Subject: steering servo for our hire cars

We run hire tracks with 1/8-scale off-road cars and supply other tracks. Customers are rough on the steering, and our present servos strip or burn out. Please design a standard-size high-voltage digital servo, 5,000 a year.

At 8.4 V it should give 3.1 N m at stall and turn at 667 degrees a second unloaded, over 180 degrees. It must also run on 6 V. It should hold 1 N m for as long as needed: 4 kg on a 25 mm horn. Free play at the output should stay within 1 degree. Drivers often jam the wheels against a kerb, and that must not burn it out. A spring in our linkage keeps knocks down to the stall load, and the linkage pulls at the middle of the horn's hub.

It must fit our existing plate, whose two halves close round the servo from its ends. The opening is 41 x 21 mm, with four holes on 48.6 x 10 mm for grommets of 4.5 mm neck. Below the plate there is 10 mm free beyond the spindle end for the lead. There is 30 mm of room below the plate's top face and 17 mm above it for the spindle. The limit on mass is 85 g.

Our horns have the 25-tooth, 5.9 mm spline and an M3 screw. The receiver takes the usual three-way plug at 2.54 mm pitch and sends pulses of 500 to 2,500 microseconds.

The cars run outdoors in rain, puddles and dust, from frost to 30 °C. Our mechanics must be able to change a worn gear at the bench without soldering.

We expect the maker to be a precision engineering firm with milling, turning, gear cutting, grinding, moulding, presswork and assembly, and with suppliers for castings, sintered parts, heat treatment, coatings, springs, electronics, motors and bearings.

The designer's answer:

## What the horn asks of the inside

At stall the linkage pulls with 3.1 N m / 25 mm = 124 N. The final gear, 17.5 mm on its pitch circle, carries 3.09 / 0.00875 = 353 N along the tooth circle and 376 N along the pressure line. These two loads size the output shaft and its bearings. Holding 1 N m sets the heat, and a jam sets the current limits.

The plate opening leaves a body of 40.5 x 20.5 mm. With walls of about 1 mm beside the gears, no wheel can be much over 18 mm across.

## Motor and reduction

Half the stall torque at half the speed is 1.55 x 5.8 = 9 W at the horn, or 12.5 W at the motor if four meshes pass 0.72 (0.92 each). I take a bought coreless motor, 17 mm across and 20 mm long: 27,500 rpm, and 27.1 mN m at 9.4 A. It peaks at 19.5 W, and its light rotor reverses quickly.

Four spur stages of 10:50, 13:47, 10:35 and 10:35 make 221:1.

- Speed: 27,500 / 221 = 124 rpm, or 745 degrees a second before friction.
- Torque: the controller allows 6.8 A, so 27.1 x 6.8 / 9.4 = 19.6 mN m, and 19.6 x 221 x 0.72 = 3.12 N m.

Laid in a row, the centre distances of 9, 9, 9 and 11.25 mm add up to 38 mm before any wheel radius is counted. So I fold the train. Gear 1 runs on the shaft of gear 3, and gear 2 turns on a pin directly above the motor. Output and motor are then 20.25 mm apart.

| Choice | Taken | Other option | Why it loses |
|---|---|---|---|
| Reduction | four stages | three stages of 6:1 | at module 0.5 the last wheel has about 60 teeth and is 30 mm across |
| Case | milled aluminium | moulded plastic | 3.2 W through a 1.7 mm wall round the motor (1,070 mm², 0.3 W/mK) costs about 17 K; in aluminium it is under 0.1 K |
| Case | milled aluminium | die casting | bearing, bush and seal seats still need milling, and the walls are near 1 mm |
| Lower output bearing | inside the gear's hub | wholly below the teeth | 1.8 mm more height |
| Gear 3 | pinion cut on its shaft | bored pinion on a 2.5 mm pin | the pin bends at 850 MPa; in one piece the worst section, the lower journal, sees about 600 MPa |

## Tooth loads at a kerb

The last mesh is 4 mm wide. At the pitch point, 376 N on flank radii of 0.86 and 2.99 mm gives about 2,280 MPa, or 2,100 MPa when sharing between teeth is counted; at the worst point, low on the pinion's flank, it is 8% more, about 2,270 MPa. Case-hardened steel stands about 2,400 MPa at rest. The three slower meshes are therefore 16MnCr5, but what uneven load across the face adds has to be worked out before release. The first carries only 19.6 / 1.5 = 13 N, so I take a brass pinion and a hard-anodised aluminium wheel there. Bending at the tooth roots, which is what strips teeth, isn't shown yet: it must be calculated at stall for all four meshes.

A hob can't run out between a pinion and a larger wheel close beside it. Each is cut separately, and the pinion's turned-down teeth are pressed into a toothed hole in the wheel.

## Holding the shafts square

The output runs in a 6 x 12 x 3 bearing in the gear cover and a 6 x 13 x 3.5 in its own hub, 8.55 mm apart. The lower inner ring sits on a boss of the case.

- Upper: 376 x 1.95 / 8.55 + 124 x 13.35 / 8.55 = 280 N, against a static rating of 295 N.
- Lower, with the horn pulling the other way: 290 + 70 = 360 N, against 440 N; some makers rate this size lower, so the make has to be fixed.

The shaft of gear 3 puts about 290 N on its upper bronze bush and 210 N on the lower, near 50 MPa on each. Its lower journal, 2.485 mm across, bends at about 600 MPa at stall. The 0.2 mm fillet at its root raises that to about 1,000 MPa, and steering reverses it. Its fatigue life is still to be worked out, and may call for a larger fillet or journal. Gear 2 turns on a hardened pin, 1.5 mm across. The pin is bonded in a tower on the deck, and a brass bush in the cover holds its tip.

## Position and end stops

A potentiometer sits under the deck. Its D shaft passes up through the bearing boss into an off-centre slot in the output gear, so it enters one way only. A slit in the shaft springs it tight, which keeps lost motion out of the reading. A lug on the gear meets flat stops in the cover at 98 degrees each way, 8 beyond the working travel.

## Materials and processes

| Pieces | Material | Process | What it asks of the shape |
|---|---|---|---|
| Gear cover, middle case, bottom cover | aluminium 6061-T6 | milled, anodised | no draft; 3.1 mm corners in the deep room; press seats and threads masked |
| Output gear, pinions 1 to 3, wheels 2 and 3 | 16MnCr5 | turned, hobbed, wheels broached, case-hardened, ground | run-out for each hob; a groove where the shaped spline ends |
| Wheel 1 | aluminium 7075-T6 | turned, broached, hobbed, hard anodised | backlash for the coating |
| Motor pinion; far bush | brass C360 | turned; pinion hobbed | plain through bore |
| Deck and centre bushes | phosphor bronze | turned, reamed | thin thrust collar |
| Grommet | TPE | injection moulded | a slide cores the wire passage |
| Board | FR4 | etched, populated | follows the case opening |
| Pad, label | PET film | die-cut | flat |

Motor, potentiometer, bearings, pin, screws, O-rings and the lead with its plug are bought.

## Keeping water out and heat moving

A 0.5 mm cord lies in a 0.4 mm step at each case joint. O-rings seal the output shaft and all six outer screw heads. The closed case squeezes the grommet's neck onto the ribbon.

Holding 1 N m without help from friction takes 1,000 / 221 = 4.5 mN m, about 1.6 A. A motor 17 mm long would lose 2.6 W in the cold winding; with the board, 3 W. Over 0.006 m² of case at 14 W/m²K that is a rise of about 35 K. But copper at 65 °C has 18% more resistance: 2.6 x 1.18 + 0.4 = 3.5 W, a rise of 42 K, and 72 °C at the case on a 30 °C day, too hot for the controller's limit of 70 °C. So the motor is 3 mm longer at the same speed and torque per amp, in a case that is 3 mm deeper for it, and the covers are anodised too, as bare aluminium hardly radiates. That cuts the loss to about 2.6 x 17 / 20 = 2.2 W cold; with the winding at some 90 °C it makes 2.2 x 1.27 + 0.4 = 3.2 W over 0.0064 m², a rise of 36 K and 66 °C at the case, for about 5 g more.

In a jam the controller passes 6.8 A for 0.5 s and folds back to 2.5 A. After 15 s it cuts off. It folds back further at 120 °C in the winding or 70 °C at the case.

## Wires, assembly and service

The three-wire ribbon is soldered to the board, which also takes two motor wires and three from the potentiometer. The latter are folded, so the board can be lifted out on them. No wire crosses a moving joint.

Motor and potentiometer go in from below, then the wired board and the grommet. From above follows the pin, then gear 1, gear 2, the output gear and gear 3, each gear greased. The gear cover closes over them. Four M2 x 30 screws, 3.8 mm deep in the gear cover's threads, clamp both covers to the middle case, and two M2 x 14 screws hold the top.

To change a gear, the mechanic takes out the six screws, lifts the gear cover and removes the gears in reverse order. All soldered joints stay as they are. The exception is the motor pinion: it is pressed on the motor's shaft and is changed with the motor, which means soldering. The motor's two wires must get a plug at the board, good for the 6.8 A of a jam; whether there is room for it has to be worked out.

## Check against the brief

| Target | Verdict |
|---|---|
| 3.1 N m at 8.4 V | to be tested: 3.12 N m worked, almost no margin; if it falls short, the 6.8 A limit must rise |
| 667 degrees/s | to be tested: 745 before friction, about 720 expected |
| 180 degrees | met: stops at 196 |
| Runs on 6 V | to be tested: about 2.9 N m expected |
| Hold 1 N m | to be tested: 66 °C worked at the case on a 30 °C day; the controller folds back at 70 °C |
| Free play of 1 degree | to be tested: 0.26 from the last mesh, about 0.7 in all |
| Survives a jam | to be tested, once the firmware with the controller's limits is written |
| Opening and holes | met: 40.5 x 20.5 body, 48.6 x 10 holes |
| 10 mm for the lead | met: grommet 4.7 mm out, 5.3 left for the ribbon's bend |
| 30 below, 17 above | met: 28.7 and 15.3 mm, which leaves 1.7 mm above for the grommets' flanges under the ears |
| 85 g | missed by about 1 g as worked: 81.5 g of pieces, 3.5 g of wire in the lead and 1 g of board parts make 86 g; my own aim of 72 g is missed too |
| Horn, screw, plug | met: 25 teeth on 5.9 mm, M3 thread 5.5 mm deep, three ways at 2.54 mm |
| Pulse range | to be tested: firmware still to be written |
| Rain, puddles, dust and frost | to be tested; the grease is rated down to -30 °C |
| 5,000 a year | not shown: machine hours for the milled case and eight cut gears have to be asked of the maker |
| Gear change without soldering | missed for the motor pinion; met for the other gears |

Weak spots, none of them settled:

- The upper bearing has 5% in hand. Each millimetre that the pull moves up the shaft adds 14.5 N, so the first uses it up. The cover must take a bearing with a higher rating, such as the lower one's size, with a larger boss round it.
- The potentiometer's track wears. Its life must be had from its maker, as a change means soldering.
- The lower cord is open at the grommet. Its two ends need sealant there, which isn't in the model yet.
- Steel screws in aluminium threads limit how often the case can be opened, and the blackened screws and bare spline can rust. Thread inserts and a rust-proof coating have to be chosen.

Still open:

- Hold of 1 N m: no release before it is tested at 30 °C.
- Strength at stall: no release before uneven tooth load, bending at the tooth roots and the fatigue life of gear 3's lower journal are worked out.
- Motor change without soldering: no release before the plug is drawn, which the model that follows doesn't have.
- Mass: where the case can lose some 2 g has to be worked out, as the plug will add to the 86 g.

design.py (build123d, millimetres) builds the pieces and their assembly, and ends with product, the parts list, where each made piece names the folder of its shop programs. Its other words: bodies: what moves as one, the first standing still; joins: how the copies of a body hold; joints: a tree, each at 0 in the pose drawn; flexible: thin and springy; couples: gears, screws, belts and cables; cables: drawn only; order: each copy with the way it comes from, and how far; show: about six seconds of the product at work; in_place: wound, tied or threaded where it sits; yearly: how many are made in a year; spec: the ratings, loads, sizes and flows of such a product; drives: what moves each axis; tools: tool points with their payload. Part 1 of 2:

FILE: design.py
"""Standard-size high-voltage coreless servo in a milled aluminium case: 3.1 N m, 180 degrees, 221:1."""
from math import acos, cos, pi, radians, sin, tan
from typing import NamedTuple

from build123d import *


# Case. x runs toward the lead, heights count from the bottom cover's outer face.
LENGTH, WIDTH, CORNER = 40.5, 20.5, 1.6
LOWER_JOINT, UPPER_JOINT = 2.5, 27.6
TOP, PLATEAU, BOSS, SPLINE_TOP = 37.4, 39, 40, 44
EDGE, PLATEAU_EDGE = 0.3, 0.5  # chamfers
SEAL_CORD, SEAL_GAP = 0.5, 0.4  # each joint squeezes its cord by a fifth
WALL = 1.2
LIP, LIP_WALL, LIP_GAP, LIP_PLAY, LEAD_IN = 0.7, 1, 16, 0.03, 0.2
ROOM_R = WIDTH / 2 - WALL
GEAR_ROOM_R = 9.2

# Ears, for the standard servo bay of 41 x 21 with four grommet holes.
EAR_SPAN, EAR_WIDTH, EAR_UNDER, EAR_THICK = 54.8, 18.6, 28.7, 2.2
EAR_CORNER, EAR_BLEND = 2.2, 3.2
EAR_EDGE, EAR_ROOT = 0.15, 2  # the ears' chamfer, which ends this far from the body
EAR_PITCH, EAR_HOLE, EAR_SLOT = (48.6, 10), 4.5, 3

# Top of the gear cover
OUTPUT_X = 10
PLATEAU_R, PLATEAU_END, PLATEAU_SHOULDER, PLATEAU_CORNER = 8.5, -17.8, -14, 1.5
BOSS_D, SHAFT_HOLE = 13, 6.2
RECESS, RECESS_X, RECESS_CORNER, RECESS_DEPTH = (10.2, 14), -6.3, 1.3, 0.3
LABEL_MARGIN, LABEL_THICK = 0.3, 0.1

# Screws
M2, M2_PITCH, M2_CLEAR = 2, 0.4, 2.2
M16, M16_PITCH, M16_CLEAR = 1.6, 0.35, 1.8
TOP_SCREWS = [(3.1, 8.15), (3.1, -8.15)]
TOP_SCREW_HEAD, TOP_SCREW_KEY, TOP_SCREW_MOUTH, SCALLOP = (3.4, 1.8), 1.5, 2, 3.8
TOP_SCREW_LENGTH, TOP_SCREW_TAP = 14, 5
CASE_SCREWS = [(x, y) for x in (17.7, -17.7) for y in (7.7, -7.7)]
CASE_SCREW_HEAD, CASE_SCREW_LENGTH, CASE_SCREW_TAP = (3.5, 1.3), 30, 5.6
COUNTERBORE = (3.7, 1.4)
SMALL_HEAD, MOTOR_SCREW_LENGTH, POT_SCREW_LENGTH = (3.2, 1.3), 4, 3
SCREW_SEAL, SCREW_GLAND = (2, 0.4), (3, 0.3)  # an O-ring under each outer head, squeezed by a quarter
TAP_RUN_OUT = 1.2  # drilled depth beyond a blind thread


class Teeth(NamedTuple):
    module: float
    count: int
    shift: float
    backlash: float
    angle: float = 20

    @property
    def pitch_d(self):
        return self.module * self.count

    @property
    def tip_d(self):
        return self.pitch_d + 2 * self.module * (1 + self.shift)

    @property
    def root_d(self):
        return self.tip_d - 4.5 * self.module


class Bush(NamedTuple):
    bore: float
    seat: float
    length: float
    flange: float


# Gear train: four spur stages, each a pinion and the wheel that it drives. Anodising takes 0.025 of the backlash of wheel 1.
# The case-hardened flanks bear up to 2100 MPa at stall (2400 is allowed standing) and 1200 at rated torque (1500 lasts). With the motor held, teeth and pivots let the output rock 0.7 degrees.
MOTOR_PINION, WHEEL_1 = Teeth(0.3, 10, 0.4, 0.015), Teeth(0.3, 50, -0.4, 0.06)
PINION_1, WHEEL_2 = Teeth(0.3, 13, 0.5, 0.015), Teeth(0.3, 47, -0.5, 0.025)
PINION_2, WHEEL_3 = Teeth(0.4, 10, 0.4, 0.015), Teeth(0.4, 35, -0.4, 0.02)
PINION_3, OUTPUT_WHEEL = Teeth(0.5, 10, 0.4, 0.02), Teeth(0.5, 35, -0.4, 0.02)
CENTRE_X = OUTPUT_X - (PINION_3.pitch_d + OUTPUT_WHEEL.pitch_d) / 2
FAR_X = CENTRE_X - (PINION_2.pitch_d + WHEEL_3.pitch_d) / 2
STUB_1, STUB_2, STUB_3 = 4.2, 4.4, 5.5  # the pinions' teeth, turned down, key into their wheels
NECK_1, NECK_1_LENGTH = 4, 0.4  # pinion 1 is turned down at its top, where the output wheel's teeth pass it over the whole end play
PRESS, BUSH_PRESS = 0.02, 0.03  # interference of shafts and toothed stubs, and of the bushes in their seats
RUN, END_PLAY, BREAK = 0.03, 0.1, 0.1
GEAR_PLAY, PIVOT_PLAY = 0.05, 0.015  # of a case-hardened bore on its axle, and of a ground journal or pin in its reamed bush
GREASE = "lithium grease NLGI 2 with MoS2, -30 to 130 C"  # 0.3 g on all teeth, bores, journals and thrust faces and on the shaft seal

# Heights of the train: underside and face width
DECK_UNDER, DECK = 23.2, 25.2
WHEEL_1_Z, WHEEL_1_FACE = 25.45, 0.9
WHEEL_2_Z, WHEEL_2_FACE = 26.85, 1.4
WHEEL_3_Z, WHEEL_3_FACE = 32.85, 2.5
OUTPUT_Z, OUTPUT_FACE = 28.6, 4
PINION_3_Z, TRAIN_TOP = OUTPUT_Z, 35.4
BELL_D, BELL_BORE, BELL_ROOF, BELL_TOP = 9.4, 7.6, 30.4, 32.5
PINION_2_TOP, PINION_2_ROOM = 36.2, 5.6  # its bore reaches past the mesh, so that the bell's overhang hardly cocks it
MOTOR_PINION_Z, MOTOR_PINION_FACE = 24.7, 2.4

# Pivots. Pinion 3 is cut on its shaft, which turns in two bronze bushes (50 MPa at stall) and carries gear 1; gear 2 turns on the far pin.
DECK_BUSH, CENTRE_BUSH, FAR_BUSH = Bush(2.5, 4, 1.9, 4.8), Bush(3, 5, 2.2, 5.8), Bush(1.5 + PIVOT_PLAY, 3.5, 1.4, 4.4)
BUSH_COLLAR, BORE_EDGE, PIVOT_FILLET = 0.2, 0.15, 0.2
LOWER_PIVOT, UPPER_PIVOT = DECK_BUSH.bore - PIVOT_PLAY, CENTRE_BUSH.bore - PIVOT_PLAY
FAR_PIN, FAR_SEAT = (1.5, 10), 1.52  # it slides into the tower and is bonded there
CEILING, FAR_CEILING = (z + END_PLAY + BUSH_COLLAR for z in (TRAIN_TOP, PINION_2_TOP))
SEAT_ROOF, LOW_CEILING, WHEEL_3_ROOM = 38, 32.9, 15
PIVOT_FOOT, PIVOT_TOP = DECK - DECK_BUSH.length + END_PLAY, SEAT_ROOF - 2 * END_PLAY
TRAVEL = 90  # each way from neutral
OVERTRAVEL = 8  # on to the stops
LUG_R, LUG_WIDE, LUG_TOP, LUG_CORNER, LUG_BLEND, LUG_FILLET = 7.7, 2.5, 35.1, 0.3, 3.1, 0.2  # the output gear's stop lug
STOP_ROOM_R, STOP_CORNER, STOP_ROOF = 9, 1.3, 35.4

# Output shaft: bearings are bore, outside, width. At stall, mesh and horn together put 280 N on the upper one and 360 N on the lower.
UPPER_BEARING, UPPER_BEARING_Z = (6, 12, 3), CEILING  # MR126, static rating 295 N
LOWER_BEARING, HUB_Z, HUB_D = (6, 13, 3.5), 26.9, 15.5  # 618/6, static rating 440 N, in a hub under the teeth that clears wheel 1 over the whole end play
UPPER_SEAT, LOWER_SEAT = UPPER_BEARING[1] - PRESS / 2, LOWER_BEARING[1] - PRESS / 2  # the outer rings are pressed in
JOURNAL, SPIGOT = UPPER_BEARING[0] - 0.01, LOWER_BEARING[0] - 0.02  # the inner rings slide on
OUTPUT_FLOAT = 0.15  # so that the case screws never clamp the bearings
RING, RELIEF, FUNNEL_R = 0.9, 0.2, 0.5  # a ring's wall, the step that clears the other ring, the seat's mouth
COLLAR_D, GLAND_D, GLAND_TOP = 7, 6.8, 39.55
SPLINE_TEETH, SPLINE_D, SPLINE_ROOT, SPLINE_ANGLE, SPLINE_FLAT = 25, 5.9, 5.4, 90, 0.1  # the V serration of the 25T servo horn standard
SPLINE_EDGE = 0.35
RUN_OUT_Z, RUN_OUT, RUN_OUT_D = 39.75, 0.4, 5.3  # the groove in which the serration ends
SPLINE_FOOT = RUN_OUT_Z + RUN_OUT
HORN_THREAD, HORN_PITCH, HORN_MOUTH = 3, 0.5, 3.6
HORN_DEPTH, HORN_RADIUS = 5.5, 25
SOCKET_Z = HUB_Z + LOWER_BEARING[2] + RELIEF
SOCKET_LENGTH, SOCKET_DEPTH, SOCKET_GRIP = 4.6, 2, 0.04  # a slot for the potentiometer's D shaft, off centre so that it enters one way only

# Middle case
SCREW_BOSS, DECK_BOSS, POST_R, BLEND, DEEP_BLEND = 1.5, 1.4, 2, 2.1, 3.1
TOWER_D, TOWER_BORE, TOWER_ROOF, TOWER_GAP = 7, 4.5, 27.4, 0.2
TOWER_TOP = BELL_ROOF - END_PLAY
FAR_PIN_Z = SEAT_ROOF - END_PLAY - FAR_PIN[1]
SHOULDER_D, SHOULDER_TOP = 6.8, HUB_Z - OUTPUT_FLOAT  # under the lower bearing's inner ring
ROOM_START, LEDGE_Z, RIB_R, LEDGE_R = -6, 7.8, 1.8, 2.8
FLOOR, LOWER_LIP = 0.9, 0.5

# Motor, from its front face
MOTOR_D, MOTOR_LENGTH, MOTOR_PLAY = 17, 20, 0.1
MOTOR_PILOT, MOTOR_HUB, MOTOR_SHAFT = (5, 1), (5, 1.2), (1.5, 3.9)
MOTOR_SCREW_Y, MOTOR_THREAD = 6, 2.8
MOTOR_TAG, MOTOR_TAG_AT = (1.6, 0.4, 1.4), (3.8, 3)

# Potentiometer, from its front face
POT_D, POT_LENGTH, POT_PILOT, POT_SHAFT = 11, 4.5, (4.5, 1), 3
POT_EAR, POT_EAR_X = (3.4, 1), 7.2
POT_TAG, POT_TAG_X, POT_TAG_PITCH = (0.3, 1, 1.5), -3.5, 2.5
POT_BORE, POT_PLAY = 3.3, 0.1
POT_FLAT, POT_ENTRY, POT_TIP = 2.5, 1.6, 0.3  # across the D, how far it enters the socket, and its lead-in
POT_SLIT = (0.4, 7)  # each prong springs 0.02 and presses with 11 N at 140 MPa: no lost motion, and it slides at 4 N

# Board and pad
BOARD_START, BOARD_THICK, BOARD_PLAY = -1.3, 1, 0.15
BOARD_Z = LEDGE_Z - BOARD_THICK
LEAD_PADS = [(13, y) for y in (-2.4, 0, 2.4)]  # ground, supply, signal
MOTOR_PADS = [(0.3, y) for y in (-3, 3)]
POT_PADS = [(17.2, y) for y in (-1.8, 0, 1.8)]
WIRE_HOLE, POT_WIRE_HOLE = 1, 0.6
PAD, PAD_X, PAD_CORNER, PAD_THICK = (25, 9), 3.5, 1.5, 0.2  # under the motor's tags and the board

# The controller's limits: amps, seconds, degrees C
MOTOR_OHMS = 0.89
PEAK_AMPS, PEAK_SECONDS = 6.8, 0.5  # then the current is folded back to CUT_OFF_AMPS
CUT_OFF_AMPS, CUT_OFF_SECONDS = 2.5, 15  # then the bridge opens
WINDING_LIMIT, CASE_LIMIT = 120, 70  # at either, the current is folded back further

# Grommet, from the case's end wall; sections are wide x high.
LEAD_Z, LEAD_WIRE = 2.6, 1.4
MOTOR_WIRE, POT_WIRE = 1.1, 0.7
FLANGE, FLANGE_THICK = (7.6, 4.6), 1.1
NOSE_ROOT, NOSE_TIP, NOSE_LENGTH, NOSE_BLEND, NOSE_EDGE = (6, 3.1), (5.5, 2.7), 4.7, 0.3, 0.2
NOTCH, NECK = (5.6, 2.8), (5.8, 3)  # the closed case squeezes the neck's wall by a fifth onto the ribbon
PASSAGE, PASSAGE_WEB = 1.25, 0.6  # round each wire and between them
KEEPER, KEEPER_THICK, KEEPER_BAY = (7.6, 4.1), 1.5, (5, 9.2, 1.1)  # it stands on the bottom cover's floor, and laps the notch by 1 above and at each side

# Plug: the three-way JR servo socket, for 0.64 square pins at 2.54.
PLUG_LENGTH, PLUG_NOSE, PLUG_WIDE, PLUG_NARROW, PLUG_THICK, PLUG_PITCH = 14, 8.6, 8.2, 7.7, 2.6, 2.54
PLUG_WINDOW, PLUG_LATCH, PLUG_CELL, PLUG_MOUTH = (7.8, 10.8), (1.5, 2.4), (1.8, 1.6), 1.1
PLUG_AT, PLUG_HEADING, PLUG_RISE, PLUG_ROLL = (49.9, 45.2, 9.8), 214, 22, 55

# The lead, folded into a hank: the ribbon's middle over the floor, and its twist.
HANK = [(30, -2.2, 9.9, 0), (35, 1.2, 9.4, 20), (41, 12.5, 9.9, 85), (45.5, 22, 10, 140), (50, 31, 9.5, 175), (55.5, 40, 8, 180), (62.8, 50.5, 5.8, 180),
        (68.5, 57, 4.4, 180), (72, 63.5, 3.6, 180), (68, 69.5, 3, 180), (62.5, 66, 3, 180), (63, 58.5, 3, 180), (61.4, 51.8, 3.1, 180), (57, 44.5, 2.7, 180),
        (53, 37.5, 2.7, 180), (46, 36.5, 2.7, 180), (44.5, 43, 2.7, 180), (50, 46.5, 2.8, 180), (56, 49, 3, 180), (59.5, 53.5, 3.4, 180), (60.5, 62, 3.8, 180),
        (61, 71.5, 4.2, 180), (64.5, 77.5, 5, 180), (71, 76.5, 6, 180), (71.5, 69.5, 7, 180), (66, 60.5, 8.4, 205), (60.6, 52.6, 8.4, 270), (55.5, 48.4, 8.2, 305)]
TIE_AT, TIE_HEADING = (61, 52, 5.6), 55
TIE_LOOP, TIE_WIDE, TIE_THICK, TIE_TAILS = (7.4, 10), 2.6, 0.3, ((12, -25), (7, -50))

SERVO = Location((0, 0, WIDTH / 2), (90, 0, 0))
ON = (Align.CENTER, Align.CENTER, Align.MIN)
UNDER = (Align.CENTER, Align.CENTER, Align.MAX)


def level(z):
    return Plane.XY.offset(z)


def rim(shape, z):
    """The edges of a shape that lie at height z."""
    return shape.edges().filter_by(lambda e: abs(e.bounding_box().min.Z - z) + abs(e.bounding_box().max.Z - z) < 1e-3)


def near(shape, places, reach):
    """A sketch's corners within reach of the given places."""
    return shape.vertices().filter_by(lambda v: any((Vector(v) - Vector(p)).length < reach for p in places))


def turned(*outline):
    """A half section in the XZ plane, from (diameter, height) corners."""
    with BuildSketch(Plane.XZ) as half:
        with BuildLine():
            Polyline([(d / 2, z) for d, z in outline], close=True)
        make_face()
    return half.sketch


def tapped(d, pitch, depth, run_out=TAP_RUN_OUT):
    """The room of a blind tapped hole that opens at z = 0 and runs down."""
    core, foot = d - pitch, -depth - run_out
    with BuildPart() as room:
        revolve(turned((0, 0), (d, 0), (d, -depth), (core, -depth), (core, foot), (0, foot - core / 2 * tan(radians(20)))), Axis.Z)
    return room.part


def toothed(teeth, tip_d=None, thinner=0.0):
    """An involute gear's outline, out to tip_d; the first tooth points along +x."""
    angle, pitch = radians(teeth.angle), 2 * pi / teeth.count
    base, root, tip = teeth.pitch_d / 2 * cos(angle), teeth.root_d / 2, (tip_d or teeth.tip_d) / 2
    thick = teeth.module * (pi / 2 + 2 * teeth.shift * tan(angle)) - teeth.backlash - thinner
    foot = root + 0.3 * teeth.module  # where the round root meets the flank
    radii = [foot + (tip - foot) * k / 5 for k in range(6)]

    def polar(r, turn):
        return r * cos(turn), r * sin(turn)

    def flank(r, tooth, side):
        roll = acos(min(base / r, 1))
        return polar(r, tooth * pitch + side * (thick / teeth.pitch_d + tan(angle) - angle - tan(roll) + roll))

    edges = []
    for k in range(teeth.count):
        edges += [Edge.make_spline([flank(r, k, side) for r in radii]) for side in (-1, 1)]
        edges.append(Edge.make_three_point_arc(flank(tip, k, -1), polar(tip, k * pitch), flank(tip, k, 1)))
        edges.append(Edge.make_three_point_arc(flank(foot, k, 1), polar(root, (k + 0.5) * pitch), flank(foot, k + 1, -1)))
    return Face(Wire(edges))


def stub_socket(teeth, stub):
    """The toothed hole in a wheel, a press fit on its pinion's stub."""
    return toothed(teeth, stub - PRESS, PRESS)


def case_outline(inset=0.0):
    with BuildSketch() as outline:
        RectangleRounded(LENGTH - 2 * inset, WIDTH - 2 * inset, CORNER - inset)
    return outline.sketch


def ear_outline():
    """The gear cover at the height of its ears."""
    with BuildSketch() as outline:
        RectangleRounded(EAR_SPAN, EAR_WIDTH, EAR_CORNER)
        add(case_outline())
        fillet(outline.vertices().filter_by(lambda v: abs(abs(v.Y) - EAR_WIDTH / 2) < 1e-3 and abs(v.X) < LENGTH / 2), EAR_BLEND)
    return outline.sketch


def ear_plan():
    """The ears with their four open holes."""
    with BuildSketch() as plan:
        add(ear_outline())
        with GridLocations(*EAR_PITCH, 2, 2):
            Circle(EAR_HOLE / 2, mode=Mode.SUBTRACT)
        with GridLocations(EAR_SPAN, EAR_PITCH[1], 2, 2):
            Rectangle(EAR_SPAN - EAR_PITCH[0], EAR_SLOT, mode=Mode.SUBTRACT)
    return plan.sketch


def ear_roots():
    """Where the ears' sides run into the body; the chamfer mill can't get so near the wall."""
    with BuildSketch() as roots:
        Rectangle(LENGTH + 2 * EAR_ROOT, WIDTH)
        Rectangle(EAR_SPAN, EAR_WIDTH - 4 * EAR_EDGE, mode=Mode.SUBTRACT)
    return roots.sketch


def plateau_outline():
    with BuildSketch() as outline:
        with BuildLine():
            ThreePointArc((OUTPUT_X, -PLATEAU_R), (OUTPUT_X + PLATEAU_R, 0), (OUTPUT_X, PLATEAU_R))
            Line((OUTPUT_X, PLATEAU_R), (PLATEAU_SHOULDER, PLATEAU_R))
            ThreePointArc((PLATEAU_SHOULDER, PLATEAU_R), (PLATEAU_END, 0), (PLATEAU_SHOULDER, -PLATEAU_R))
            Line((PLATEAU_SHOULDER, -PLATEAU_R), (OUTPUT_X, -PLATEAU_R))
        make_face()
        fillet(outline.vertices().group_by(Axis.X)[0], PLATEAU_CORNER)
    return outline.sketch


def label_outline(margin=0.0):
    with BuildSketch() as outline:
        RectangleRounded(RECESS[0] - 2 * margin, RECESS[1] - 2 * margin, RECESS_CORNER - margin)
    return outline.sketch


def train_room(radius=GEAR_ROOM_R, boss=SCREW_BOSS):
    """The room of the gears: round at both ends, with a boss for each top screw."""
    with BuildSketch() as room:
        SlotCenterToCenter(2 * OUTPUT_X, 2 * radius)
        with Locations(TOP_SCREWS):
            Circle(boss, mode=Mode.SUBTRACT)
        fillet(near(room, TOP_SCREWS, boss + 0.1), BLEND)
    return room.sketch


def upper_lip():
    with BuildSketch() as lip:
        SlotCenterToCenter(2 * OUTPUT_X, 2 * (GEAR_ROOM_R - LIP_PLAY))
    return lip.sketch


def deck_room():
    return train_room(GEAR_ROOM_R - LIP_WALL, DECK_BOSS)


def high_room():
    """Where the gear cover's ceiling is high: over the far pin and gear 3."""
    with BuildSketch() as room:
        with Locations(((CENTRE_X - OUTPUT_X) / 2, 0)):
            SlotCenterToCenter(OUTPUT_X + CENTRE_X, WHEEL_3_ROOM)
    return room.sketch


def stop_room():
    """The stop lug's way, about the output's axis; its two flat ends are the stops."""
    with BuildSketch() as room:
        Circle(STOP_ROOM_R)
        with BuildSketch(mode=Mode.SUBTRACT):
            for side, mode in ((1, Mode.ADD), (-1, Mode.INTERSECT)):
                with Locations(Rot(0, 0, side * (TRAVEL + OVERTRAVEL))), Locations((0, side * (LUG_WIDE + WIDTH) / 2)):
                    Rectangle(2 * WIDTH, WIDTH, mode=mode)
        fillet(room.vertices().filter_by(lambda v: abs(v.Y) > LUG_R), STOP_CORNER)
    return room.sketch


def tower_outline():
    """The far pin's tower, cut back over its whole height, so that wheel 1 goes straight down to the motor pinion."""
    with BuildSketch() as outline:
        with Locations((FAR_X, 0)):
            Circle(TOWER_D / 2)
        with Locations((CENTRE_X, 0)):
            Circle(WHEEL_1.tip_d / 2 + TOWER_GAP, mode=Mode.SUBTRACT)
    return outline.sketch


def lower_opening(inset=0.0):
    """The middle case's open underside, round at the motor's end; the bottom cover's lip and the board follow it."""
    half, end = ROOM_R - inset, LENGTH / 2 - WALL - inset
    with BuildSketch() as opening:
        with BuildLine():
            Polyline((-OUTPUT_X, -half), (end, -half), (end, half), (-OUTPUT_X, half))
            ThreePointArc((-OUTPUT_X, half), (-OUTPUT_X - half, 0), (-OUTPUT_X, -half))
        make_face()
        with Locations(CASE_SCREWS[:2]):
            Circle(POST_R + inset, mode=Mode.SUBTRACT)
        fillet(near(opening, CASE_SCREWS[:2], POST_R + inset + 0.1), BLEND - inset)
    return opening.sketch


def bottom_pocket():
    """Inside the bottom cover's lip, with a bay for the grommet's keeper."""
    with BuildSketch() as pocket:
        add(lower_opening(LIP_WALL))
        with Locations((LENGTH / 2 - WALL, 0)):
            RectangleRounded(*KEEPER_BAY, align=(Align.MAX, Align.CENTER))
    return pocket.sketch


def pot_room():
    """The room above the board: its two posts and two ribs are the board's ledges."""
    end = LENGTH / 2 - WALL
    with BuildSketch() as room:
        with Locations(((ROOM_START + end) / 2, 0)):
            Rectangle(end - ROOM_START, 2 * ROOM_R)
        with Locations(CASE_SCREWS[:2]):
            Circle(LEDGE_R, mode=Mode.SUBTRACT)
        with Locations(TOP_SCREWS):
            Circle(RIB_R, mode=Mode.SUBTRACT)
        fillet(room.vertices(), DEEP_BLEND)
    return room.sketch


def make_gear_cover():
    """Heights are the case's."""
    seat_top = UPPER_BEARING_Z + UPPER_BEARING[2]
    with BuildPart() as mouth:  # a funnel that leads the bearing into its seat
        Cylinder(UPPER_BEARING[1] / 2 + LEAD_IN, CEILING - LOW_CEILING, align=ON)
        fillet(rim(mouth, CEILING - LOW_CEILING), FUNNEL_R)
    with BuildPart() as cover:
        with BuildSketch(level(EAR_UNDER)):
            add(ear_plan())
        extrude(amount=EAR_THICK)
        chamfer(rim(cover, EAR_UNDER + EAR_THICK), EAR_EDGE)
        with BuildSketch(level(EAR_UNDER)):
            add(ear_outline())
            add(ear_roots(), mode=Mode.INTERSECT)
        extrude(amount=EAR_THICK)
        with BuildSketch(level(UPPER_JOINT)):
            add(case_outline())
        extrude(amount=TOP - UPPER_JOINT)
        chamfer(rim(cover, TOP), EDGE)
        with BuildSketch(level(TOP)):
            add(plateau_outline())
        extrude(amount=PLATEAU - TOP)
        chamfer(rim(cover, PLATEAU), PLATEAU_EDGE)
        with Locations((OUTPUT_X, 0, PLATEAU)):
            Cylinder(BOSS_D / 2, BOSS - PLATEAU, align=ON)
        chamfer(rim(cover, BOSS), EDGE)
        with BuildSketch(level(PLATEAU)):
            with Locations((RECESS_X, 0)):
                add(label_outline())
        extrude(amount=-RECESS_DEPTH, mode=Mode.SUBTRACT)
        with Locations(level(TOP)), Locations(TOP_SCREWS):
            Cylinder(SCALLOP / 2, PLATEAU - TOP, align=ON, mode=Mode.SUBTRACT)
            Hole(M2_CLEAR / 2)
        # Seal glands, gear room, room of the stop lug, bearing seat and bush seats
        with Locations(level(TOP)), Locations(TOP_SCREWS):
            Cylinder(SCREW_GLAND[0] / 2, SCREW_GLAND[1], align=UNDER, mode=Mode.SUBTRACT)
        with BuildSketch(level(UPPER_JOINT)):
            add(train_room())
        extrude(amount=LOW_CEILING - UPPER_JOINT, mode=Mode.SUBTRACT)
        with BuildSketch(level(LOW_CEILING)):
            add(high_room())
        extrude(amount=CEILING - LOW_CEILING, mode=Mode.SUBTRACT)
        with BuildSketch(level(LOW_CEILING)):
            with Locations((OUTPUT_X, 0)):
                add(stop_room())
        extrude(amount=STOP_ROOF - LOW_CEILING, mode=Mode.SUBTRACT)
        with Locations((OUTPUT_X, 0, LOW_CEILING)):
            for d, top in ((UPPER_SEAT, seat_top), (UPPER_BEARING[1] - 2 * RING, seat_top + RELIEF), (GLAND_D, GLAND_TOP), (SHAFT_HOLE, BOSS)):
                Cylinder(d / 2, top - LOW_CEILING, align=ON, mode=Mode.SUBTRACT)
            add(mouth.part, mode=Mode.SUBTRACT)
        with Locations((FAR_X, 0, CEILING)):
            Cylinder(PINION_2_ROOM / 2, FAR_CEILING - CEILING, align=ON, mode=Mode.SUBTRACT)
        for x, z, bush in ((CENTRE_X, CEILING, CENTRE_BUSH), (FAR_X, FAR_CEILING, FAR_BUSH)):
            with Locations((x, 0, z)):
                Cylinder(bush.seat / 2, SEAT_ROOF - z, align=ON, mode=Mode.SUBTRACT)
                Cone(bush.seat / 2 + BREAK, bush.seat / 2, BREAK, align=ON, mode=Mode.SUBTRACT)
        with Locations(level(UPPER_JOINT)), Locations(CASE_SCREWS):
            add(tapped(M2, M2_PITCH, CASE_SCREW_TAP), rotation=(180, 0, 0), mode=Mode.SUBTRACT)
    return cover.part


def make_middle_case():
    """Heights are the case's. The gear deck is its roof."""
    spigot_top = SHOULDER_TOP + LOWER_BEARING[2]
    with BuildPart() as case:
        with BuildSketch(level(LOWER_JOINT)):
            add(case_outline())
        extrude(amount=UPPER_JOINT - SEAL_GAP - LOWER_JOINT)
        with BuildSketch(level(UPPER_JOINT)):
            add(case_outline(SEAL_CORD))
        extrude(amount=-SEAL_GAP)
        # A half-round lip at each end locates the gear cover
        with BuildSketch(level(UPPER_JOINT)):
            add(upper_lip())
        extrude(amount=LIP)
        chamfer(rim(case, UPPER_JOINT + LIP), LEAD_IN)
        with Locations((0, 0, UPPER_JOINT)):
            Box(LIP_GAP, WIDTH, LIP, align=ON, mode=Mode.SUBTRACT)
        # Deck with the far pin's tower and the lower bearing's boss
        with BuildSketch(level(DECK)):
            add(deck_room())
        extrude(amount=UPPER_JOINT + LIP - DECK, mode=Mode.SUBTRACT)
        with BuildSketch(level(DECK)):
            add(tower_outline())
        extrude(amount=TOWER_TOP - DECK)
        with Locations((OUTPUT_X, 0, DECK)):
            Cylinder(SHOULDER_D / 2, SHOULDER_TOP - DECK, align=ON)
            Cylinder(SPIGOT / 2, spigot_top - DECK, align=ON)
        chamfer(rim(case, spigot_top), LEAD_IN)
        for x, top, floor, d in ((FAR_X, TOWER_TOP, FAR_PIN_Z, FAR_SEAT), (CENTRE_X, DECK, DECK_UNDER, DECK_BUSH.seat)):
            with Locations((x, 0, top)):
                Cylinder(d / 2, top - floor, align=UNDER, mode=Mode.SUBTRACT)
                Cone(d / 2, d / 2 + BREAK, BREAK, align=UNDER, mode=Mode.SUBTRACT)
        # Rooms of motor, board and potentiometer
        with Locations((FAR_X, 0, LOWER_JOINT)):
            for d, top in ((MOTOR_D + MOTOR_PLAY, DECK_UNDER), (MOTOR_PILOT[0] + RUN, DECK_UNDER + MOTOR_PILOT[1] + RELIEF), (TOWER_BORE, TOWER_ROOF)):
                Cylinder(d / 2, top - LOWER_JOINT, align=ON, mode=Mode.SUBTRACT)
        with BuildSketch(level(LOWER_JOINT)):
            add(lower_opening())
        extrude(amount=LEDGE_Z - LOWER_JOINT, mode=Mode.SUBTRACT)
        with BuildSketch(level(LEDGE_Z)):
            add(pot_room())
        extrude(amount=DECK_UNDER - LEDGE_Z, mode=Mode.SUBTRACT)
        with Locations((OUTPUT_X, 0, DECK_UNDER)):
            Cylinder((POT_PILOT[0] + POT_PLAY) / 2, POT_PILOT[1] + RELIEF, align=ON, mode=Mode.SUBTRACT)
            Hole(POT_BORE / 2)
        with Locations((LENGTH / 2, 0, LEAD_Z)):
            Box(4 * WALL, *NOTCH, mode=Mode.SUBTRACT)
        # Screw holes
        with Locations(CASE_SCREWS):
            Hole(M2_CLEAR / 2)
        with Locations(level(UPPER_JOINT)), Locations(TOP_SCREWS):
            add(tapped(M2, M2_PITCH, TOP_SCREW_TAP), mode=Mode.SUBTRACT)
        with Locations((FAR_X, MOTOR_SCREW_Y, DECK), (FAR_X, -MOTOR_SCREW_Y, DECK)):
            Cylinder(M16_CLEAR / 2, DECK - DECK_UNDER, align=UNDER, mode=Mode.SUBTRACT)
        with Locations((OUTPUT_X + POT_EAR_X, 0, DECK)):
            Cylinder(M16 / 2, DECK - DECK_UNDER, align=UNDER, mode=Mode.SUBTRACT)
    return case.part


def make_bottom_cover():
    with BuildPart() as cover:
        extrude(case_outline(), LOWER_JOINT - SEAL_GAP)
        chamfer(rim(cover, 0), EDGE)
        with BuildSketch(level(LOWER_JOINT)):
            add(case_outline(SEAL_CORD))
        extrude(amount=-SEAL_GAP)
        # Lip, pocket, grommet seat and screw holes
        with BuildSketch(level(LOWER_JOINT)):
            add(lower_opening(LIP_PLAY))
        extrude(amount=LOWER_LIP)
        chamfer(rim(cover, LOWER_JOINT + LOWER_LIP), LEAD_IN)
        with BuildSketch(level(FLOOR)):
            add(bottom_pocket())
        extrude(amount=LOWER_JOINT + LOWER_LIP - FLOOR, mode=Mode.SUBTRACT)
        with Locations((LENGTH / 2, 0, LEAD_Z)):
            Box(4 * WALL, *NOTCH, mode=Mode.SUBTRACT)
        with Locations(CASE_SCREWS):
            Cylinder(COUNTERBORE[0] / 2, COUNTERBORE[1], align=ON, mode=Mode.SUBTRACT)
            Cylinder(SCREW_GLAND[0] / 2, COUNTERBORE[1] + SCREW_GLAND[1], align=ON, mode=Mode.SUBTRACT)
            Hole(M2_CLEAR / 2)
    return cover.part


def socket_outline():
    """The potentiometer's flat bears on the side toward +x, its round back on the other."""
    with BuildSketch() as outline:
        with Locations(((POT_FLAT - POT_SHAFT) / 2, 0)):
            SlotOverall(SOCKET_LENGTH, POT_FLAT - SOCKET_GRIP, rotation=90)
    return outline.sketch


def lug_outline():
    """The collar with the stop lug, which points along +x at neutral."""
    with BuildSketch() as outline:
        Rectangle(LUG_R, LUG_WIDE, align=(Align.MIN, Align.CENTER))
        Circle(LUG_R, mode=Mode.INTERSECT)
        Circle(COLLAR_D / 2)
        fillet(outline.vertices().group_by(Axis.X)[-1], LUG_CORNER)
        fillet(near(outline, [(COLLAR_D / 2, 0)], LUG_WIDE), LUG_BLEND)
    return outline.sketch


def serration(past=BREAK):
    """The corners of one V groove of the spline, which opens toward +x and reaches past the tips."""
    root, out = SPLINE_ROOT / 2, SPLINE_D / 2 + past
    mouth = SPLINE_FLAT / 2 + (out - root) * tan(radians(SPLINE_ANGLE / 2))
    return [(out, -mouth), (root, -SPLINE_FLAT / 2), (root, SPLINE_FLAT / 2), (out, mouth)]


def make_output_gear():
    """Hub, gear, stop lug, shaft and spline in one; heights are the case's."""
    face, seat_top, relief = OUTPUT_Z + OUTPUT_FACE, HUB_Z + LOWER_BEARING[2], LOWER_SEAT - 2 * RING
    with BuildPart() as lug:
        with Locations((0, 0, OUTPUT_Z)):
            Cylinder(LUG_R + 1, OUTPUT_FACE, align=ON)
        with BuildSketch(level(face)):
            add(lug_outline())
        extrude(amount=LUG_TOP - face)
        fillet(lug.faces().filter_by(Plane.XY).sort_by(Axis.Z)[1].inner_wires()[0].edges(), LUG_FILLET)
        split(bisect_by=level(face))
    with BuildPart() as socket:
        with BuildSketch(level(SOCKET_Z)):
            add(socket_outline())
        extrude(amount=SOCKET_DEPTH)
        with BuildSketch(level(SOCKET_Z)):
            offset(socket_outline(), LEAD_IN)
        extrude(amount=LEAD_IN, taper=45)
    with BuildPart() as gear:
        revolve(turned((0, HUB_Z), (HUB_D - 2 * BREAK, HUB_Z), (HUB_D, HUB_Z + BREAK), (HUB_D, face), (COLLAR_D, face), (COLLAR_D, UPPER_BEARING_Z),
                       (JOURNAL, UPPER_BEARING_Z), (JOURNAL, RUN_OUT_Z - BREAK), (JOURNAL - 2 * BREAK, RUN_OUT_Z), (RUN_OUT_D, RUN_OUT_Z), (RUN_OUT_D, SPLINE_FOOT),
                       (SPLINE_D, SPLINE_FOOT), (SPLINE_D, SPLINE_TOP - SPLINE_EDGE), (SPLINE_D - 2 * SPLINE_EDGE, SPLINE_TOP), (0, SPLINE_TOP)), Axis.Z)
        with BuildSketch(level(SPLINE_FOOT)):
            with PolarLocations(0, SPLINE_TEETH):
                Polygon(*reversed(serration()), align=None)
        extrude(amount=SPLINE_TOP - SPLINE_FOOT, mode=Mode.SUBTRACT)
        with Locations((0, 0, SPLINE_TOP)):
            add(tapped(HORN_THREAD, HORN_PITCH, HORN_DEPTH, 3 * HORN_PITCH), mode=Mode.SUBTRACT)
            Cone(HORN_THREAD / 2, HORN_MOUTH / 2, (HORN_MOUTH - HORN_THREAD) / 2, align=UNDER, mode=Mode.SUBTRACT)
        # Teeth, stop lug, seat of the lower bearing and socket of the potentiometer's shaft
        extrude(level(OUTPUT_Z) * toothed(OUTPUT_WHEEL), OUTPUT_FACE, dir=(0, 0, 1))
        add(lug.part)
        revolve(turned((0, HUB_Z), (LOWER_SEAT + 2 * LEAD_IN, HUB_Z), (LOWER_SEAT, HUB_Z + LEAD_IN), (LOWER_SEAT, seat_top), (relief, seat_top), (relief, SOCKET_Z), (0, SOCKET_Z)),
                Axis.Z, mode=Mode.SUBTRACT)
        add(socket.part, mode=Mode.SUBTRACT)
    return gear.part


class Pinion(NamedTuple):
    teeth: Teeth
    bore: float
    length: float
    stub: float = 0
    stub_length: float = 0
    neck: float = 0
    neck_length: float = 0


MOTOR_BLANK = Pinion(MOTOR_PINION, MOTOR_SHAFT[0] - PRESS, MOTOR_PINION_FACE)
BLANK_1 = Pinion(PINION_1, round(LOWER_PIVOT + GEAR_PLAY, 2), PINION_3_Z - END_PLAY - WHEEL_1_Z, STUB_1, WHEEL_1_FACE, NECK_1, NECK_1_LENGTH)
BLANK_2 = Pinion(PINION_2, FAR_PIN[0] + GEAR_PLAY, PINION_2_TOP - BELL_ROOF, STUB_2, BELL_TOP - BELL_ROOF)


def pinion(blank):
    """The stub, whose teeth are turned down, begins at z = 0; a neck lies at the other end."""
    outside, neck_foot = blank.teeth.tip_d + 1, blank.length - blank.neck_length
    with BuildPart() as part:
        extrude(toothed(blank.teeth), blank.length, dir=(0, 0, 1))
        if blank.stub:
            revolve(turned((blank.stub - 2 * LEAD_IN, 0), (outside, 0), (outside, blank.stub_length), (blank.stub, blank.stub_length), (blank.stub, LEAD_IN)), Axis.Z, mode=Mode.SUBTRACT)
        if blank.neck:
            revolve(turned((blank.neck, neck_foot), (outside, neck_foot), (outside, blank.length), (blank.neck, blank.length)), Axis.Z, mode=Mode.SUBTRACT)
        Hole(blank.bore / 2)
        chamfer(part.edges().filter_by(GeomType.CIRCLE).filter_by(lambda e: abs(e.radius - blank.bore / 2) < 1e-3), BORE_EDGE)
    return part.part


def make_motor_pinion():
    return pinion(MOTOR_BLANK)


def make_pinion_1():
    return pinion(BLANK_1)


def make_pinion_2():
    return pinion(BLANK_2)


def make_pinion_3():
    """The pinion with its stub and two journals; heights are the case's."""
    outside = PINION_3.tip_d + 1
    with BuildPart() as shaft:
        revolve(turned((0, PIVOT_FOOT), (LOWER_PIVOT - 2 * BORE_EDGE, PIVOT_FOOT), (LOWER_PIVOT, PIVOT_FOOT + BORE_EDGE), (LOWER_PIVOT, PINION_3_Z),
                       (outside, PINION_3_Z), (outside, WHEEL_3_Z), (STUB_3, WHEEL_3_Z), (STUB_3, TRAIN_TOP - LEAD_IN), (STUB_3 - 2 * LEAD_IN, TRAIN_TOP),
                       (UPPER_PIVOT, TRAIN_TOP), (UPPER_PIVOT, PIVOT_TOP - BORE_EDGE), (UPPER_PIVOT - 2 * BORE_EDGE, PIVOT_TOP), (0, PIVOT_TOP)), Axis.Z)
        fillet([rim(shaft, z).filter_by(GeomType.CIRCLE).sort_by(SortBy.RADIUS)[0] for z in (PINION_3_Z, TRAIN_TOP)], PIVOT_FILLET)
        extrude(level(PIVOT_FOOT) * toothed(PINION_3), PIVOT_TOP - PIVOT_FOOT, dir=(0, 0, 1), mode=Mode.INTERSECT)
    return shaft.part


def flat_wheel(teeth, face, socket):
    with BuildPart() as wheel:
        extrude(toothed(teeth), face, dir=(0, 0, 1))
        extrude(socket, face, dir=(0, 0, 1), mode=Mode.SUBTRACT)
    return wheel.part


def make_wheel_1():
    return flat_wheel(WHEEL_1, WHEEL_1_FACE, stub_socket(PINION_1, STUB_1))


def make_wheel_2():
    """A bell that hangs over the tower, with its teeth at the rim."""
    roof, top = BELL_ROOF - WHEEL_2_Z, BELL_TOP - WHEEL_2_Z
    with BuildPart() as wheel:
        Cylinder(BELL_D / 2, top, align=ON)
        chamfer(rim(wheel, top), EDGE)
        extrude(toothed(WHEEL_2), WHEEL_2_FACE, dir=(0, 0, 1))
        revolve(turned((0, 0), (BELL_BORE + 2 * LEAD_IN, 0), (BELL_BORE, LEAD_IN), (BELL_BORE, roof), (0, roof)), Axis.Z, mode=Mode.SUBTRACT)
        extrude(stub_socket(PINION_2, STUB_2), top, dir=(0, 0, 1), mode=Mode.SUBTRACT)
    return wheel.part


def make_wheel_3():
    return flat_wheel(WHEEL_3, WHEEL_3_FACE, stub_socket(PINION_3, STUB_3))


def flanged(bush):
    """The collar, which takes the gear's end thrust, lies under z = 0."""
    bore, seat = bush.bore, bush.seat + BUSH_PRESS
    with BuildPart() as part:
        revolve(turned((bore, BORE_EDGE - BUSH_COLLAR), (bore + 2 * BORE_EDGE, -BUSH_COLLAR), (bush.flange, -BUSH_COLLAR), (bush.flange, 0), (seat, 0),
                       (seat, bush.length - LEAD_IN), (seat - LEAD_IN, bush.length), (bore, bush.length)), Axis.Z)
    return part.part


def make_deck_bush():
    return flanged(DECK_BUSH)


def make_centre_bush():
    return flanged(CENTRE_BUSH)


def make_far_bush():
    return flanged(FAR_BUSH)


def passage_outline():
    with BuildSketch() as outline:
        Rectangle(2 * LEAD_WIRE, PASSAGE_WEB)
        with GridLocations(LEAD_WIRE, 1, 3, 1):
            Circle(PASSAGE / 2)
    return outline.sketch


def make_grommet():
    """z runs along the lead from the case's end wall; x is across the ribbon."""
    with BuildPart() as grommet:
        with BuildSketch():
            RectangleRounded(*FLANGE, 0.6)
        extrude(amount=FLANGE_THICK)
        fillet(rim(grommet, FLANGE_THICK), 0.4)
        with BuildSketch(level(FLANGE_THICK)):
            RectangleRounded(*NOSE_ROOT, 0.9)
        with BuildSketch(level(NOSE_LENGTH)):
            RectangleRounded(*NOSE_TIP, 0.9)
        loft()
        fillet(rim(grommet, NOSE_LENGTH), NOSE_EDGE)
        fillet(grommet.faces().filter_by(Plane.XY).sort_by(Axis.Z)[1].inner_wires()[0].edges(), NOSE_BLEND)
        # The neck seals the notch, and the keeper catches behind the wall
        Box(*NECK, WALL, align=UNDER)
        with BuildSketch(level(-WALL)):
            with Locations((0, FLOOR - LEAD_Z)):
                RectangleRounded(*KEEPER, 0.5, align=(Align.CENTER, Align.MIN))
        extrude(amount=-KEEPER_THICK)
        extrude(passage_outline(), NOSE_LENGTH, both=True, mode=Mode.SUBTRACT)
    return grommet.part


def board_outline():
    with BuildSketch() as outline:
        add(lower_opening(BOARD_PLAY))
        split(bisect_by=Plane.YZ.offset(BOARD_START))
        fillet(outline.vertices().group_by(Axis.X)[0], 1)
    return outline.sketch


def make_board():
    with BuildPart() as board:
        extrude(board_outline(), BOARD_THICK)
        with Locations(LEAD_PADS + MOTOR_PADS):
            Hole(WIRE_HOLE / 2)
        with Locations(POT_PADS):
            Hole(POT_WIRE_HOLE / 2)
    return board.part


def make_insulating_pad():
    with BuildPart() as pad:
        with BuildSketch():
            RectangleRounded(*PAD, PAD_CORNER)
        extrude(amount=PAD_THICK)
    return pad.part


def make_label():
    with BuildPart() as label:
        extrude(label_outline(LABEL_MARGIN), LABEL_THICK)
    return label.part


# Bought parts

def make_motor():
    """Can, rear cap and tags; the front face is z = 0."""
    with BuildPart() as motor:
        Cylinder(MOTOR_D / 2, MOTOR_LENGTH, align=UNDER)
        chamfer(motor.edges().filter_by(GeomType.CIRCLE), EDGE)
        Cylinder(MOTOR_PILOT[0] / 2, MOTOR_PILOT[1], align=ON)
        chamfer(rim(motor, MOTOR_PILOT[1]), LEAD_IN)
        with Locations((0, 0, -MOTOR_LENGTH)):
            Cylinder(MOTOR_HUB[0] / 2, MOTOR_HUB[1], align=UNDER)
            with Locations(MOTOR_TAG_AT, (MOTOR_TAG_AT[0], -MOTOR_TAG_AT[1])):
                Box(MOTOR_TAG[1], MOTOR_TAG[0], MOTOR_TAG[2], align=UNDER)
        with Locations((0, MOTOR_SCREW_Y), (0, -MOTOR_SCREW_Y)):
            Cylinder(M16 / 2, MOTOR_THREAD, align=UNDER, mode=Mode.SUBTRACT)
        with Locations((0, 0, -MOTOR_LENGTH)):
            Cylinder((MOTOR_SHAFT[0] + RUN) / 2, MOTOR_LENGTH + MOTOR_PILOT[1], align=ON, mode=Mode.SUBTRACT)
    return motor.part


def make_motor_rotor():
    with BuildPart() as rotor:
        with Locations((0, 0, MOTOR_SHAFT[1])):
            Cylinder(MOTOR_SHAFT[0] / 2, MOTOR_SHAFT[1] + MOTOR_LENGTH - END_PLAY, align=UNDER)
        chamfer(rim(rotor, MOTOR_SHAFT[1]), BREAK)
    return rotor.part


def make_potentiometer():
    """Body, pilot, ear and three tags; the front face is z = 0."""
    with BuildPart() as pot:
        Cylinder(POT_D / 2, POT_LENGTH, align=UNDER)
        chamfer(rim(pot, -POT_LENGTH), EDGE)
        with BuildSketch():
            SlotCenterPoint((POT_EAR_X / 2, 0), (POT_EAR_X, 0), POT_EAR[0])
            with Locations((POT_EAR_X, 0)):
                Circle(M16_CLEAR / 2, mode=Mode.SUBTRACT)
        extrude(amount=-POT_EAR[1])
        Cylinder(POT_PILOT[0] / 2, POT_PILOT[1], align=ON)
        chamfer(rim(pot, POT_PILOT[1]), LEAD_IN)
        with Locations((POT_TAG_X, 0, -POT_LENGTH)), GridLocations(1, POT_TAG_PITCH, 1, 3):
            Box(*POT_TAG, align=UNDER)
        with Locations((0, 0, POT_PILOT[1])):
            Cylinder((POT_SHAFT + RUN) / 2, POT_LENGTH, align=UNDER, mode=Mode.SUBTRACT)
    return pot.part


def make_potentiometer_shaft():
    """A D shaft with a long slit; the flat faces +x at the middle of the track."""
    top = SOCKET_Z + POT_ENTRY - DECK_UNDER
    with BuildPart() as shaft:
        with Locations((0, 0, top)):
            Cylinder(POT_SHAFT / 2, top + POT_LENGTH - POT_PILOT[1] - END_PLAY, align=UNDER)
        with Locations((POT_FLAT, 0, top)):
            Box(POT_SHAFT, POT_SHAFT, SOCKET_DEPTH, align=UNDER, mode=Mode.SUBTRACT)
        chamfer(rim(shaft, top), POT_TIP)
        with Locations((0, 0, top)):
            Box(POT_SLIT[0], POT_SHAFT, POT_SLIT[1], align=UNDER, mode=Mode.SUBTRACT)
    return shaft.part


def make_inner_ring(bore, outside, width):
    land, cage = bore + 2 * RING, outside - 2 * RING - RUN
    with BuildPart() as ring:
        revolve(turned((bore, BREAK), (bore + 2 * BREAK, 0), (land, 0), (land, EDGE), (cage, EDGE), (cage, width - EDGE), (land, width - EDGE), (land, width),
                       (bore + 2 * BREAK, width), (bore, width - BREAK)), Axis.Z)
    return ring.part


def make_outer_ring(bore, outside, width):
    with BuildPart() as ring:
        Cylinder(outside / 2, width, align=ON)
        chamfer(ring.edges().filter_by(GeomType.CIRCLE), BREAK)
        Hole(outside / 2 - RING)
    return ring.part


def make_pin(d, length):
    with BuildPart() as pin:
        Cylinder(d / 2, length, align=ON)
        chamfer(pin.edges().filter_by(GeomType.CIRCLE), 0.15)
    return pin.part

def make_top_screw():
    with BuildPart() as screw:
        Cylinder(TOP_SCREW_HEAD[0] / 2, TOP_SCREW_HEAD[1], align=ON)
        fillet(rim(screw, TOP_SCREW_HEAD[1]), EDGE)
        Cylinder(M2 / 2, TOP_SCREW_LENGTH, align=UNDER)
        chamfer(rim(screw, -TOP_SCREW_LENGTH), LEAD_IN)
        with BuildSketch(level(TOP_SCREW_HEAD[1])):
            RegularPolygon(TOP_SCREW_KEY / 2, 6, major_radius=False)
        extrude(amount=-1.1, mode=Mode.SUBTRACT)
        with Locations((0, 0, TOP_SCREW_HEAD[1])):
            Cone(TOP_SCREW_MOUTH / 2 - EDGE, TOP_SCREW_MOUTH / 2, EDGE, align=UNDER, mode=Mode.SUBTRACT)
    return screw.part


def make_pan_screw(d, length, head):
    with BuildPart() as screw:
        Cylinder(head[0] / 2, head[1], align=ON)
        fillet(rim(screw, head[1]), head[1] / 2)
        Cylinder(d / 2, length, align=UNDER)
        chamfer(rim(screw, -length), LEAD_IN)
        with BuildSketch(level(head[1])):
            Rectangle(d, d / 4)
            Rectangle(d / 4, d)
        extrude(amount=-0.6 * head[1], mode=Mode.SUBTRACT)
    return screw.part


def make_case_seal(gap=0.0):
    """A round cord along the case's edge; the lower one ends at each side of the grommet."""
    with BuildPart() as seal:
        with BuildSketch(Plane.YZ):
            with Locations(((WIDTH - SEAL_CORD) / 2, 0)):
                Circle(SEAL_CORD / 2)
        sweep(path=case_outline(SEAL_CORD / 2).wire())
        if gap:
            with Locations((LENGTH / 2, 0)):
                Box(4 * SEAL_CORD, gap, 2 * SEAL_CORD, mode=Mode.SUBTRACT)
    return seal.part


def make_o_ring(bore, cord):
    with BuildPart() as seal:
        Torus((bore + cord) / 2, cord / 2)
    return seal.part


def make_plug_housing():
    """x runs from the wires' end to the mouth; the latches face +z."""
    rear = (Align.MIN, Align.CENTER, Align.CENTER)
    window = PLUG_WINDOW[1] - PLUG_WINDOW[0]
    with BuildPart() as plug:
        Box(PLUG_LENGTH, PLUG_NARROW, PLUG_THICK, align=rear)
        chamfer(plug.edges().filter_by(Axis.X).group_by(Axis.Z)[0], 0.5)
        Box(PLUG_LENGTH - PLUG_NOSE, PLUG_WIDE, PLUG_THICK, align=rear)
        with GridLocations(1, PLUG_PITCH, 1, 3):
            Box(PLUG_LENGTH - 1, *PLUG_CELL, align=rear, mode=Mode.SUBTRACT)
            Box(PLUG_LENGTH, PLUG_MOUTH, PLUG_MOUTH, align=rear, mode=Mode.SUBTRACT)
        with BuildSketch(level(PLUG_THICK / 2)):
            with Locations((PLUG_WINDOW[1], 0)):
                Rectangle(window + PLUG_LATCH[1], 2 * PLUG_PITCH + PLUG_CELL[0], align=(Align.MAX, Align.CENTER))
            with Locations((PLUG_WINDOW[0], 0)), GridLocations(1, PLUG_PITCH, 1, 3):
                Rectangle(PLUG_LATCH[1], PLUG_LATCH[0], align=(Align.MAX, Align.CENTER), mode=Mode.SUBTRACT)
        extrude(amount=(PLUG_CELL[1] - PLUG_THICK) / 2, mode=Mode.SUBTRACT)
    return plug.part


def make_plug_contact():
    """Crimp barrel, the hump that the latch catches, and the box that takes the pin."""
    rear = (Align.MIN, Align.CENTER, Align.CENTER)
    with BuildPart() as contact:
        with Locations((2, 0)):
            Box(PLUG_LENGTH - 3, PLUG_CELL[0] - 0.4, PLUG_CELL[1], align=rear)
        with Locations((PLUG_WINDOW[0], 0, PLUG_CELL[1] / 2)):
            Box(1.4, PLUG_CELL[0] - 0.4, 0.7, align=rear)
        with Locations((PLUG_WINDOW[0], 0)):
            Box(PLUG_LENGTH, 0.64, 0.64, align=rear, mode=Mode.SUBTRACT)
    return contact.part


def make_twist_tie():
    """A band round the hank, which runs along z; its two ends stand off at the top."""
    with BuildPart() as tie:
        with BuildSketch():
            RectangleRounded(TIE_LOOP[0] + 2 * TIE_THICK, TIE_LOOP[1] + 2 * TIE_THICK, 3 + TIE_THICK)
            for length, angle in TIE_TAILS:
                with Locations(Location((1.5, TIE_LOOP[1] / 2), angle)):
                    Rectangle(length - 3, TIE_THICK, align=(Align.MIN, Align.MIN))
            RectangleRounded(*TIE_LOOP, 3, mode=Mode.SUBTRACT)
        extrude(amount=TIE_WIDE / 2, both=True)
    return tie.part


def at(x, y, z, turn=0.0, flip=False):
    """A place in the case."""
    return SERVO * Pos(x, y, z) * Rot(0, 0, turn) * Rot(180 * flip, 0, 0)


def spot(x, y, z):
    return [round(v, 3) for v in at(x, y, z).position]


def way(x, y, z):
    return [x, -z, y]


def meshed(turn, gear, mate, toward):
    """How the mate stands so that a gap meets a tooth; it lies in the direction toward, seen from the gear."""
    return toward + 180 + (180 - (turn - toward) * gear.count) / mate.count


PLUG = Pos(PLUG_AT) * Rot(0, 0, PLUG_HEADING) * Rot(0, -PLUG_RISE, 0) * Rot(PLUG_ROLL, 0, 0)
TURN_3 = meshed(0, OUTPUT_WHEEL, PINION_3, 180)
TURN_2 = meshed(TURN_3, WHEEL_3, PINION_2, 180)
TURN_1 = meshed(TURN_2, WHEEL_2, PINION_1, 0)
MOTOR_TURN = meshed(TURN_1, WHEEL_1, MOTOR_PINION, 180)
SCREW_SEALS = [(x, y, COUNTERBORE[1] + SCREW_GLAND[1] / 2) for x, y in CASE_SCREWS] + [(x, y, TOP - SCREW_GLAND[1] / 2) for x, y in TOP_SCREWS]

if __name__ == "__main__":
    contact, top_screw = make_plug_contact(), make_top_screw()
    case_screw, motor_screw = make_pan_screw(M2, CASE_SCREW_LENGTH, CASE_SCREW_HEAD), make_pan_screw(M16, MOTOR_SCREW_LENGTH, SMALL_HEAD)
    screw_seal = make_o_ring(*SCREW_SEAL)
    assembly = Compound(children=[
        at(0, 0, 0) * make_middle_case(),  # Middle case-1
        at(0, 0, 0) * make_gear_cover(),  # Gear cover-1
        at(0, 0, 0) * make_bottom_cover(),  # Bottom cover-1
        at(RECESS_X, 0, PLATEAU - RECESS_DEPTH) * make_label(),  # Label-1
        at(OUTPUT_X, 0, 0) * make_output_gear(),  # Output gear-1
        at(OUTPUT_X, 0, UPPER_BEARING_Z) * make_inner_ring(*UPPER_BEARING),  # Upper bearing inner ring-1
        at(OUTPUT_X, 0, UPPER_BEARING_Z) * make_outer_ring(*UPPER_BEARING),  # Upper bearing outer ring-1
        at(OUTPUT_X, 0, HUB_Z) * make_inner_ring(*LOWER_BEARING),  # Lower bearing inner ring-1
        at(OUTPUT_X, 0, HUB_Z) * make_outer_ring(*LOWER_BEARING),  # Lower bearing outer ring-1
        at(OUTPUT_X, 0, GLAND_TOP - 0.3) * make_o_ring(UPPER_BEARING[0], SEAL_CORD),  # Shaft seal-1
        at(CENTRE_X, 0, 0, TURN_3) * make_pinion_3(),  # Pinion 3-1
        at(CENTRE_X, 0, WHEEL_3_Z, TURN_3) * make_wheel_3(),  # Wheel 3-1
        at(FAR_X, 0, BELL_ROOF, TURN_2) * make_pinion_2(),  # Pinion 2-1
        at(FAR_X, 0, WHEEL_2_Z, TURN_2) * make_wheel_2(),  # Wheel 2-1
        at(CENTRE_X, 0, WHEEL_1_Z, TURN_1) * make_pinion_1(),  # Pinion 1-1
        at(CENTRE_X, 0, WHEEL_1_Z, TURN_1) * make_wheel_1(),  # Wheel 1-1
        at(FAR_X, 0, MOTOR_PINION_Z, MOTOR_TURN) * make_motor_pinion(),  # Motor pinion-1
        at(FAR_X, 0, FAR_PIN_Z) * make_pin(*FAR_PIN),  # Far pin-1
        at(CENTRE_X, 0, DECK, flip=True) * make_deck_bush(),  # Deck bush-1
        at(CENTRE_X, 0, CEILING) * make_centre_bush(),  # Centre bush-1
        at(FAR_X, 0, FAR_CEILING) * make_far_bush(),  # Far bush-1
        at(FAR_X, 0, DECK_UNDER) * make_motor(),  # Motor-1
        at(FAR_X, 0, DECK_UNDER) * make_motor_rotor(),  # Motor rotor-1
        *[at(FAR_X, y, DECK) * motor_screw for y in (MOTOR_SCREW_Y, -MOTOR_SCREW_Y)],  # Motor screw
        at(OUTPUT_X, 0, DECK_UNDER) * make_potentiometer(),  # Potentiometer-1
        at(OUTPUT_X, 0, DECK_UNDER) * make_potentiometer_shaft(),  # Potentiometer shaft-1
        at(OUTPUT_X + POT_EAR_X, 0, DECK_UNDER - POT_EAR[1], flip=True) * make_pan_screw(M16, POT_SCREW_LENGTH, SMALL_HEAD),  # Potentiometer screw-1
        at(0, 0, BOARD_Z) * make_board(),  # Board-1
        at(PAD_X, 0, FLOOR) * make_insulating_pad(),  # Insulating pad-1
        at(LENGTH / 2, 0, LEAD_Z, 90) * Rot(90, 0, 0) * make_grommet(),  # Grommet-1
        at(0, 0, UPPER_JOINT - SEAL_GAP / 2) * make_case_seal(),  # Upper seal-1
        at(0, 0, LOWER_JOINT - SEAL_GAP / 2) * make_case_seal(NOTCH[0]),  # Lower seal-1
        *[at(x, y, TOP) * top_screw for x, y in TOP_SCREWS],  # Top screw
        *[at(x, y, COUNTERBORE[1], flip=True) * case_screw for x, y in CASE_SCREWS],  # Case screw
        *[at(x, y, z) * screw_seal for x, y, z in SCREW_SEALS],  # Screw seal
        PLUG * make_plug_housing(),  # Plug housing-1
        *[PLUG * Pos(0, k * PLUG_PITCH, 0) * contact for k in (-1, 0, 1)],  # Plug contact
        Pos(TIE_AT) * Rot(0, 0, TIE_HEADING - 90) * Rot(90, 0, 0) * make_twist_tie(),  # Twist tie-1
    ])


def lead_wire(k, finish):
    """One wire of the ribbon, k = -1, 0 or 1 from its middle: from its pad through the grommet and the hank into the plug."""
    y, end = k * LEAD_WIRE, LENGTH / 2 + NOSE_LENGTH
    inside = [(spot(*LEAD_PADS[k + 1], BOARD_Z), way(0, 0, -1)), (spot(LENGTH / 2 - WALL - KEEPER_THICK, y, LEAD_Z), way(1, 0, 0)), (spot(end, y, LEAD_Z), way(1, 0, 0))]
    middle, ahead = [Vector(spot(end, 0, LEAD_Z)), *(Vector(p[:3]) for p in HANK), Vector(PLUG_AT)], Plane(PLUG).x_dir
    hank = []
    for before, place, after, row in zip(middle, middle[1:], middle[2:], HANK):
        along = ((place - before).normalized() + (after - place).normalized()).normalized()
        right = along.cross(Vector(0, 0, 1)).normalized()
        hank.append((place + (right.cross(along) * cos(radians(row[3])) + right * sin(radians(row[3]))) * y, along))
    plug = [((PLUG * Pos(x, k * PLUG_PITCH, 0)).position, ahead) for x in (0, 2)]
    return {"d": LEAD_WIRE, "finish": finish, "through": [["case", list(p), list(d)] for p, d in inside + hank + plug]}


def inner_wire(d, finish, *course):
    return {"d": d, "finish": finish, "through": [["case", spot(*place), way(*heading)] for place, heading in course]}
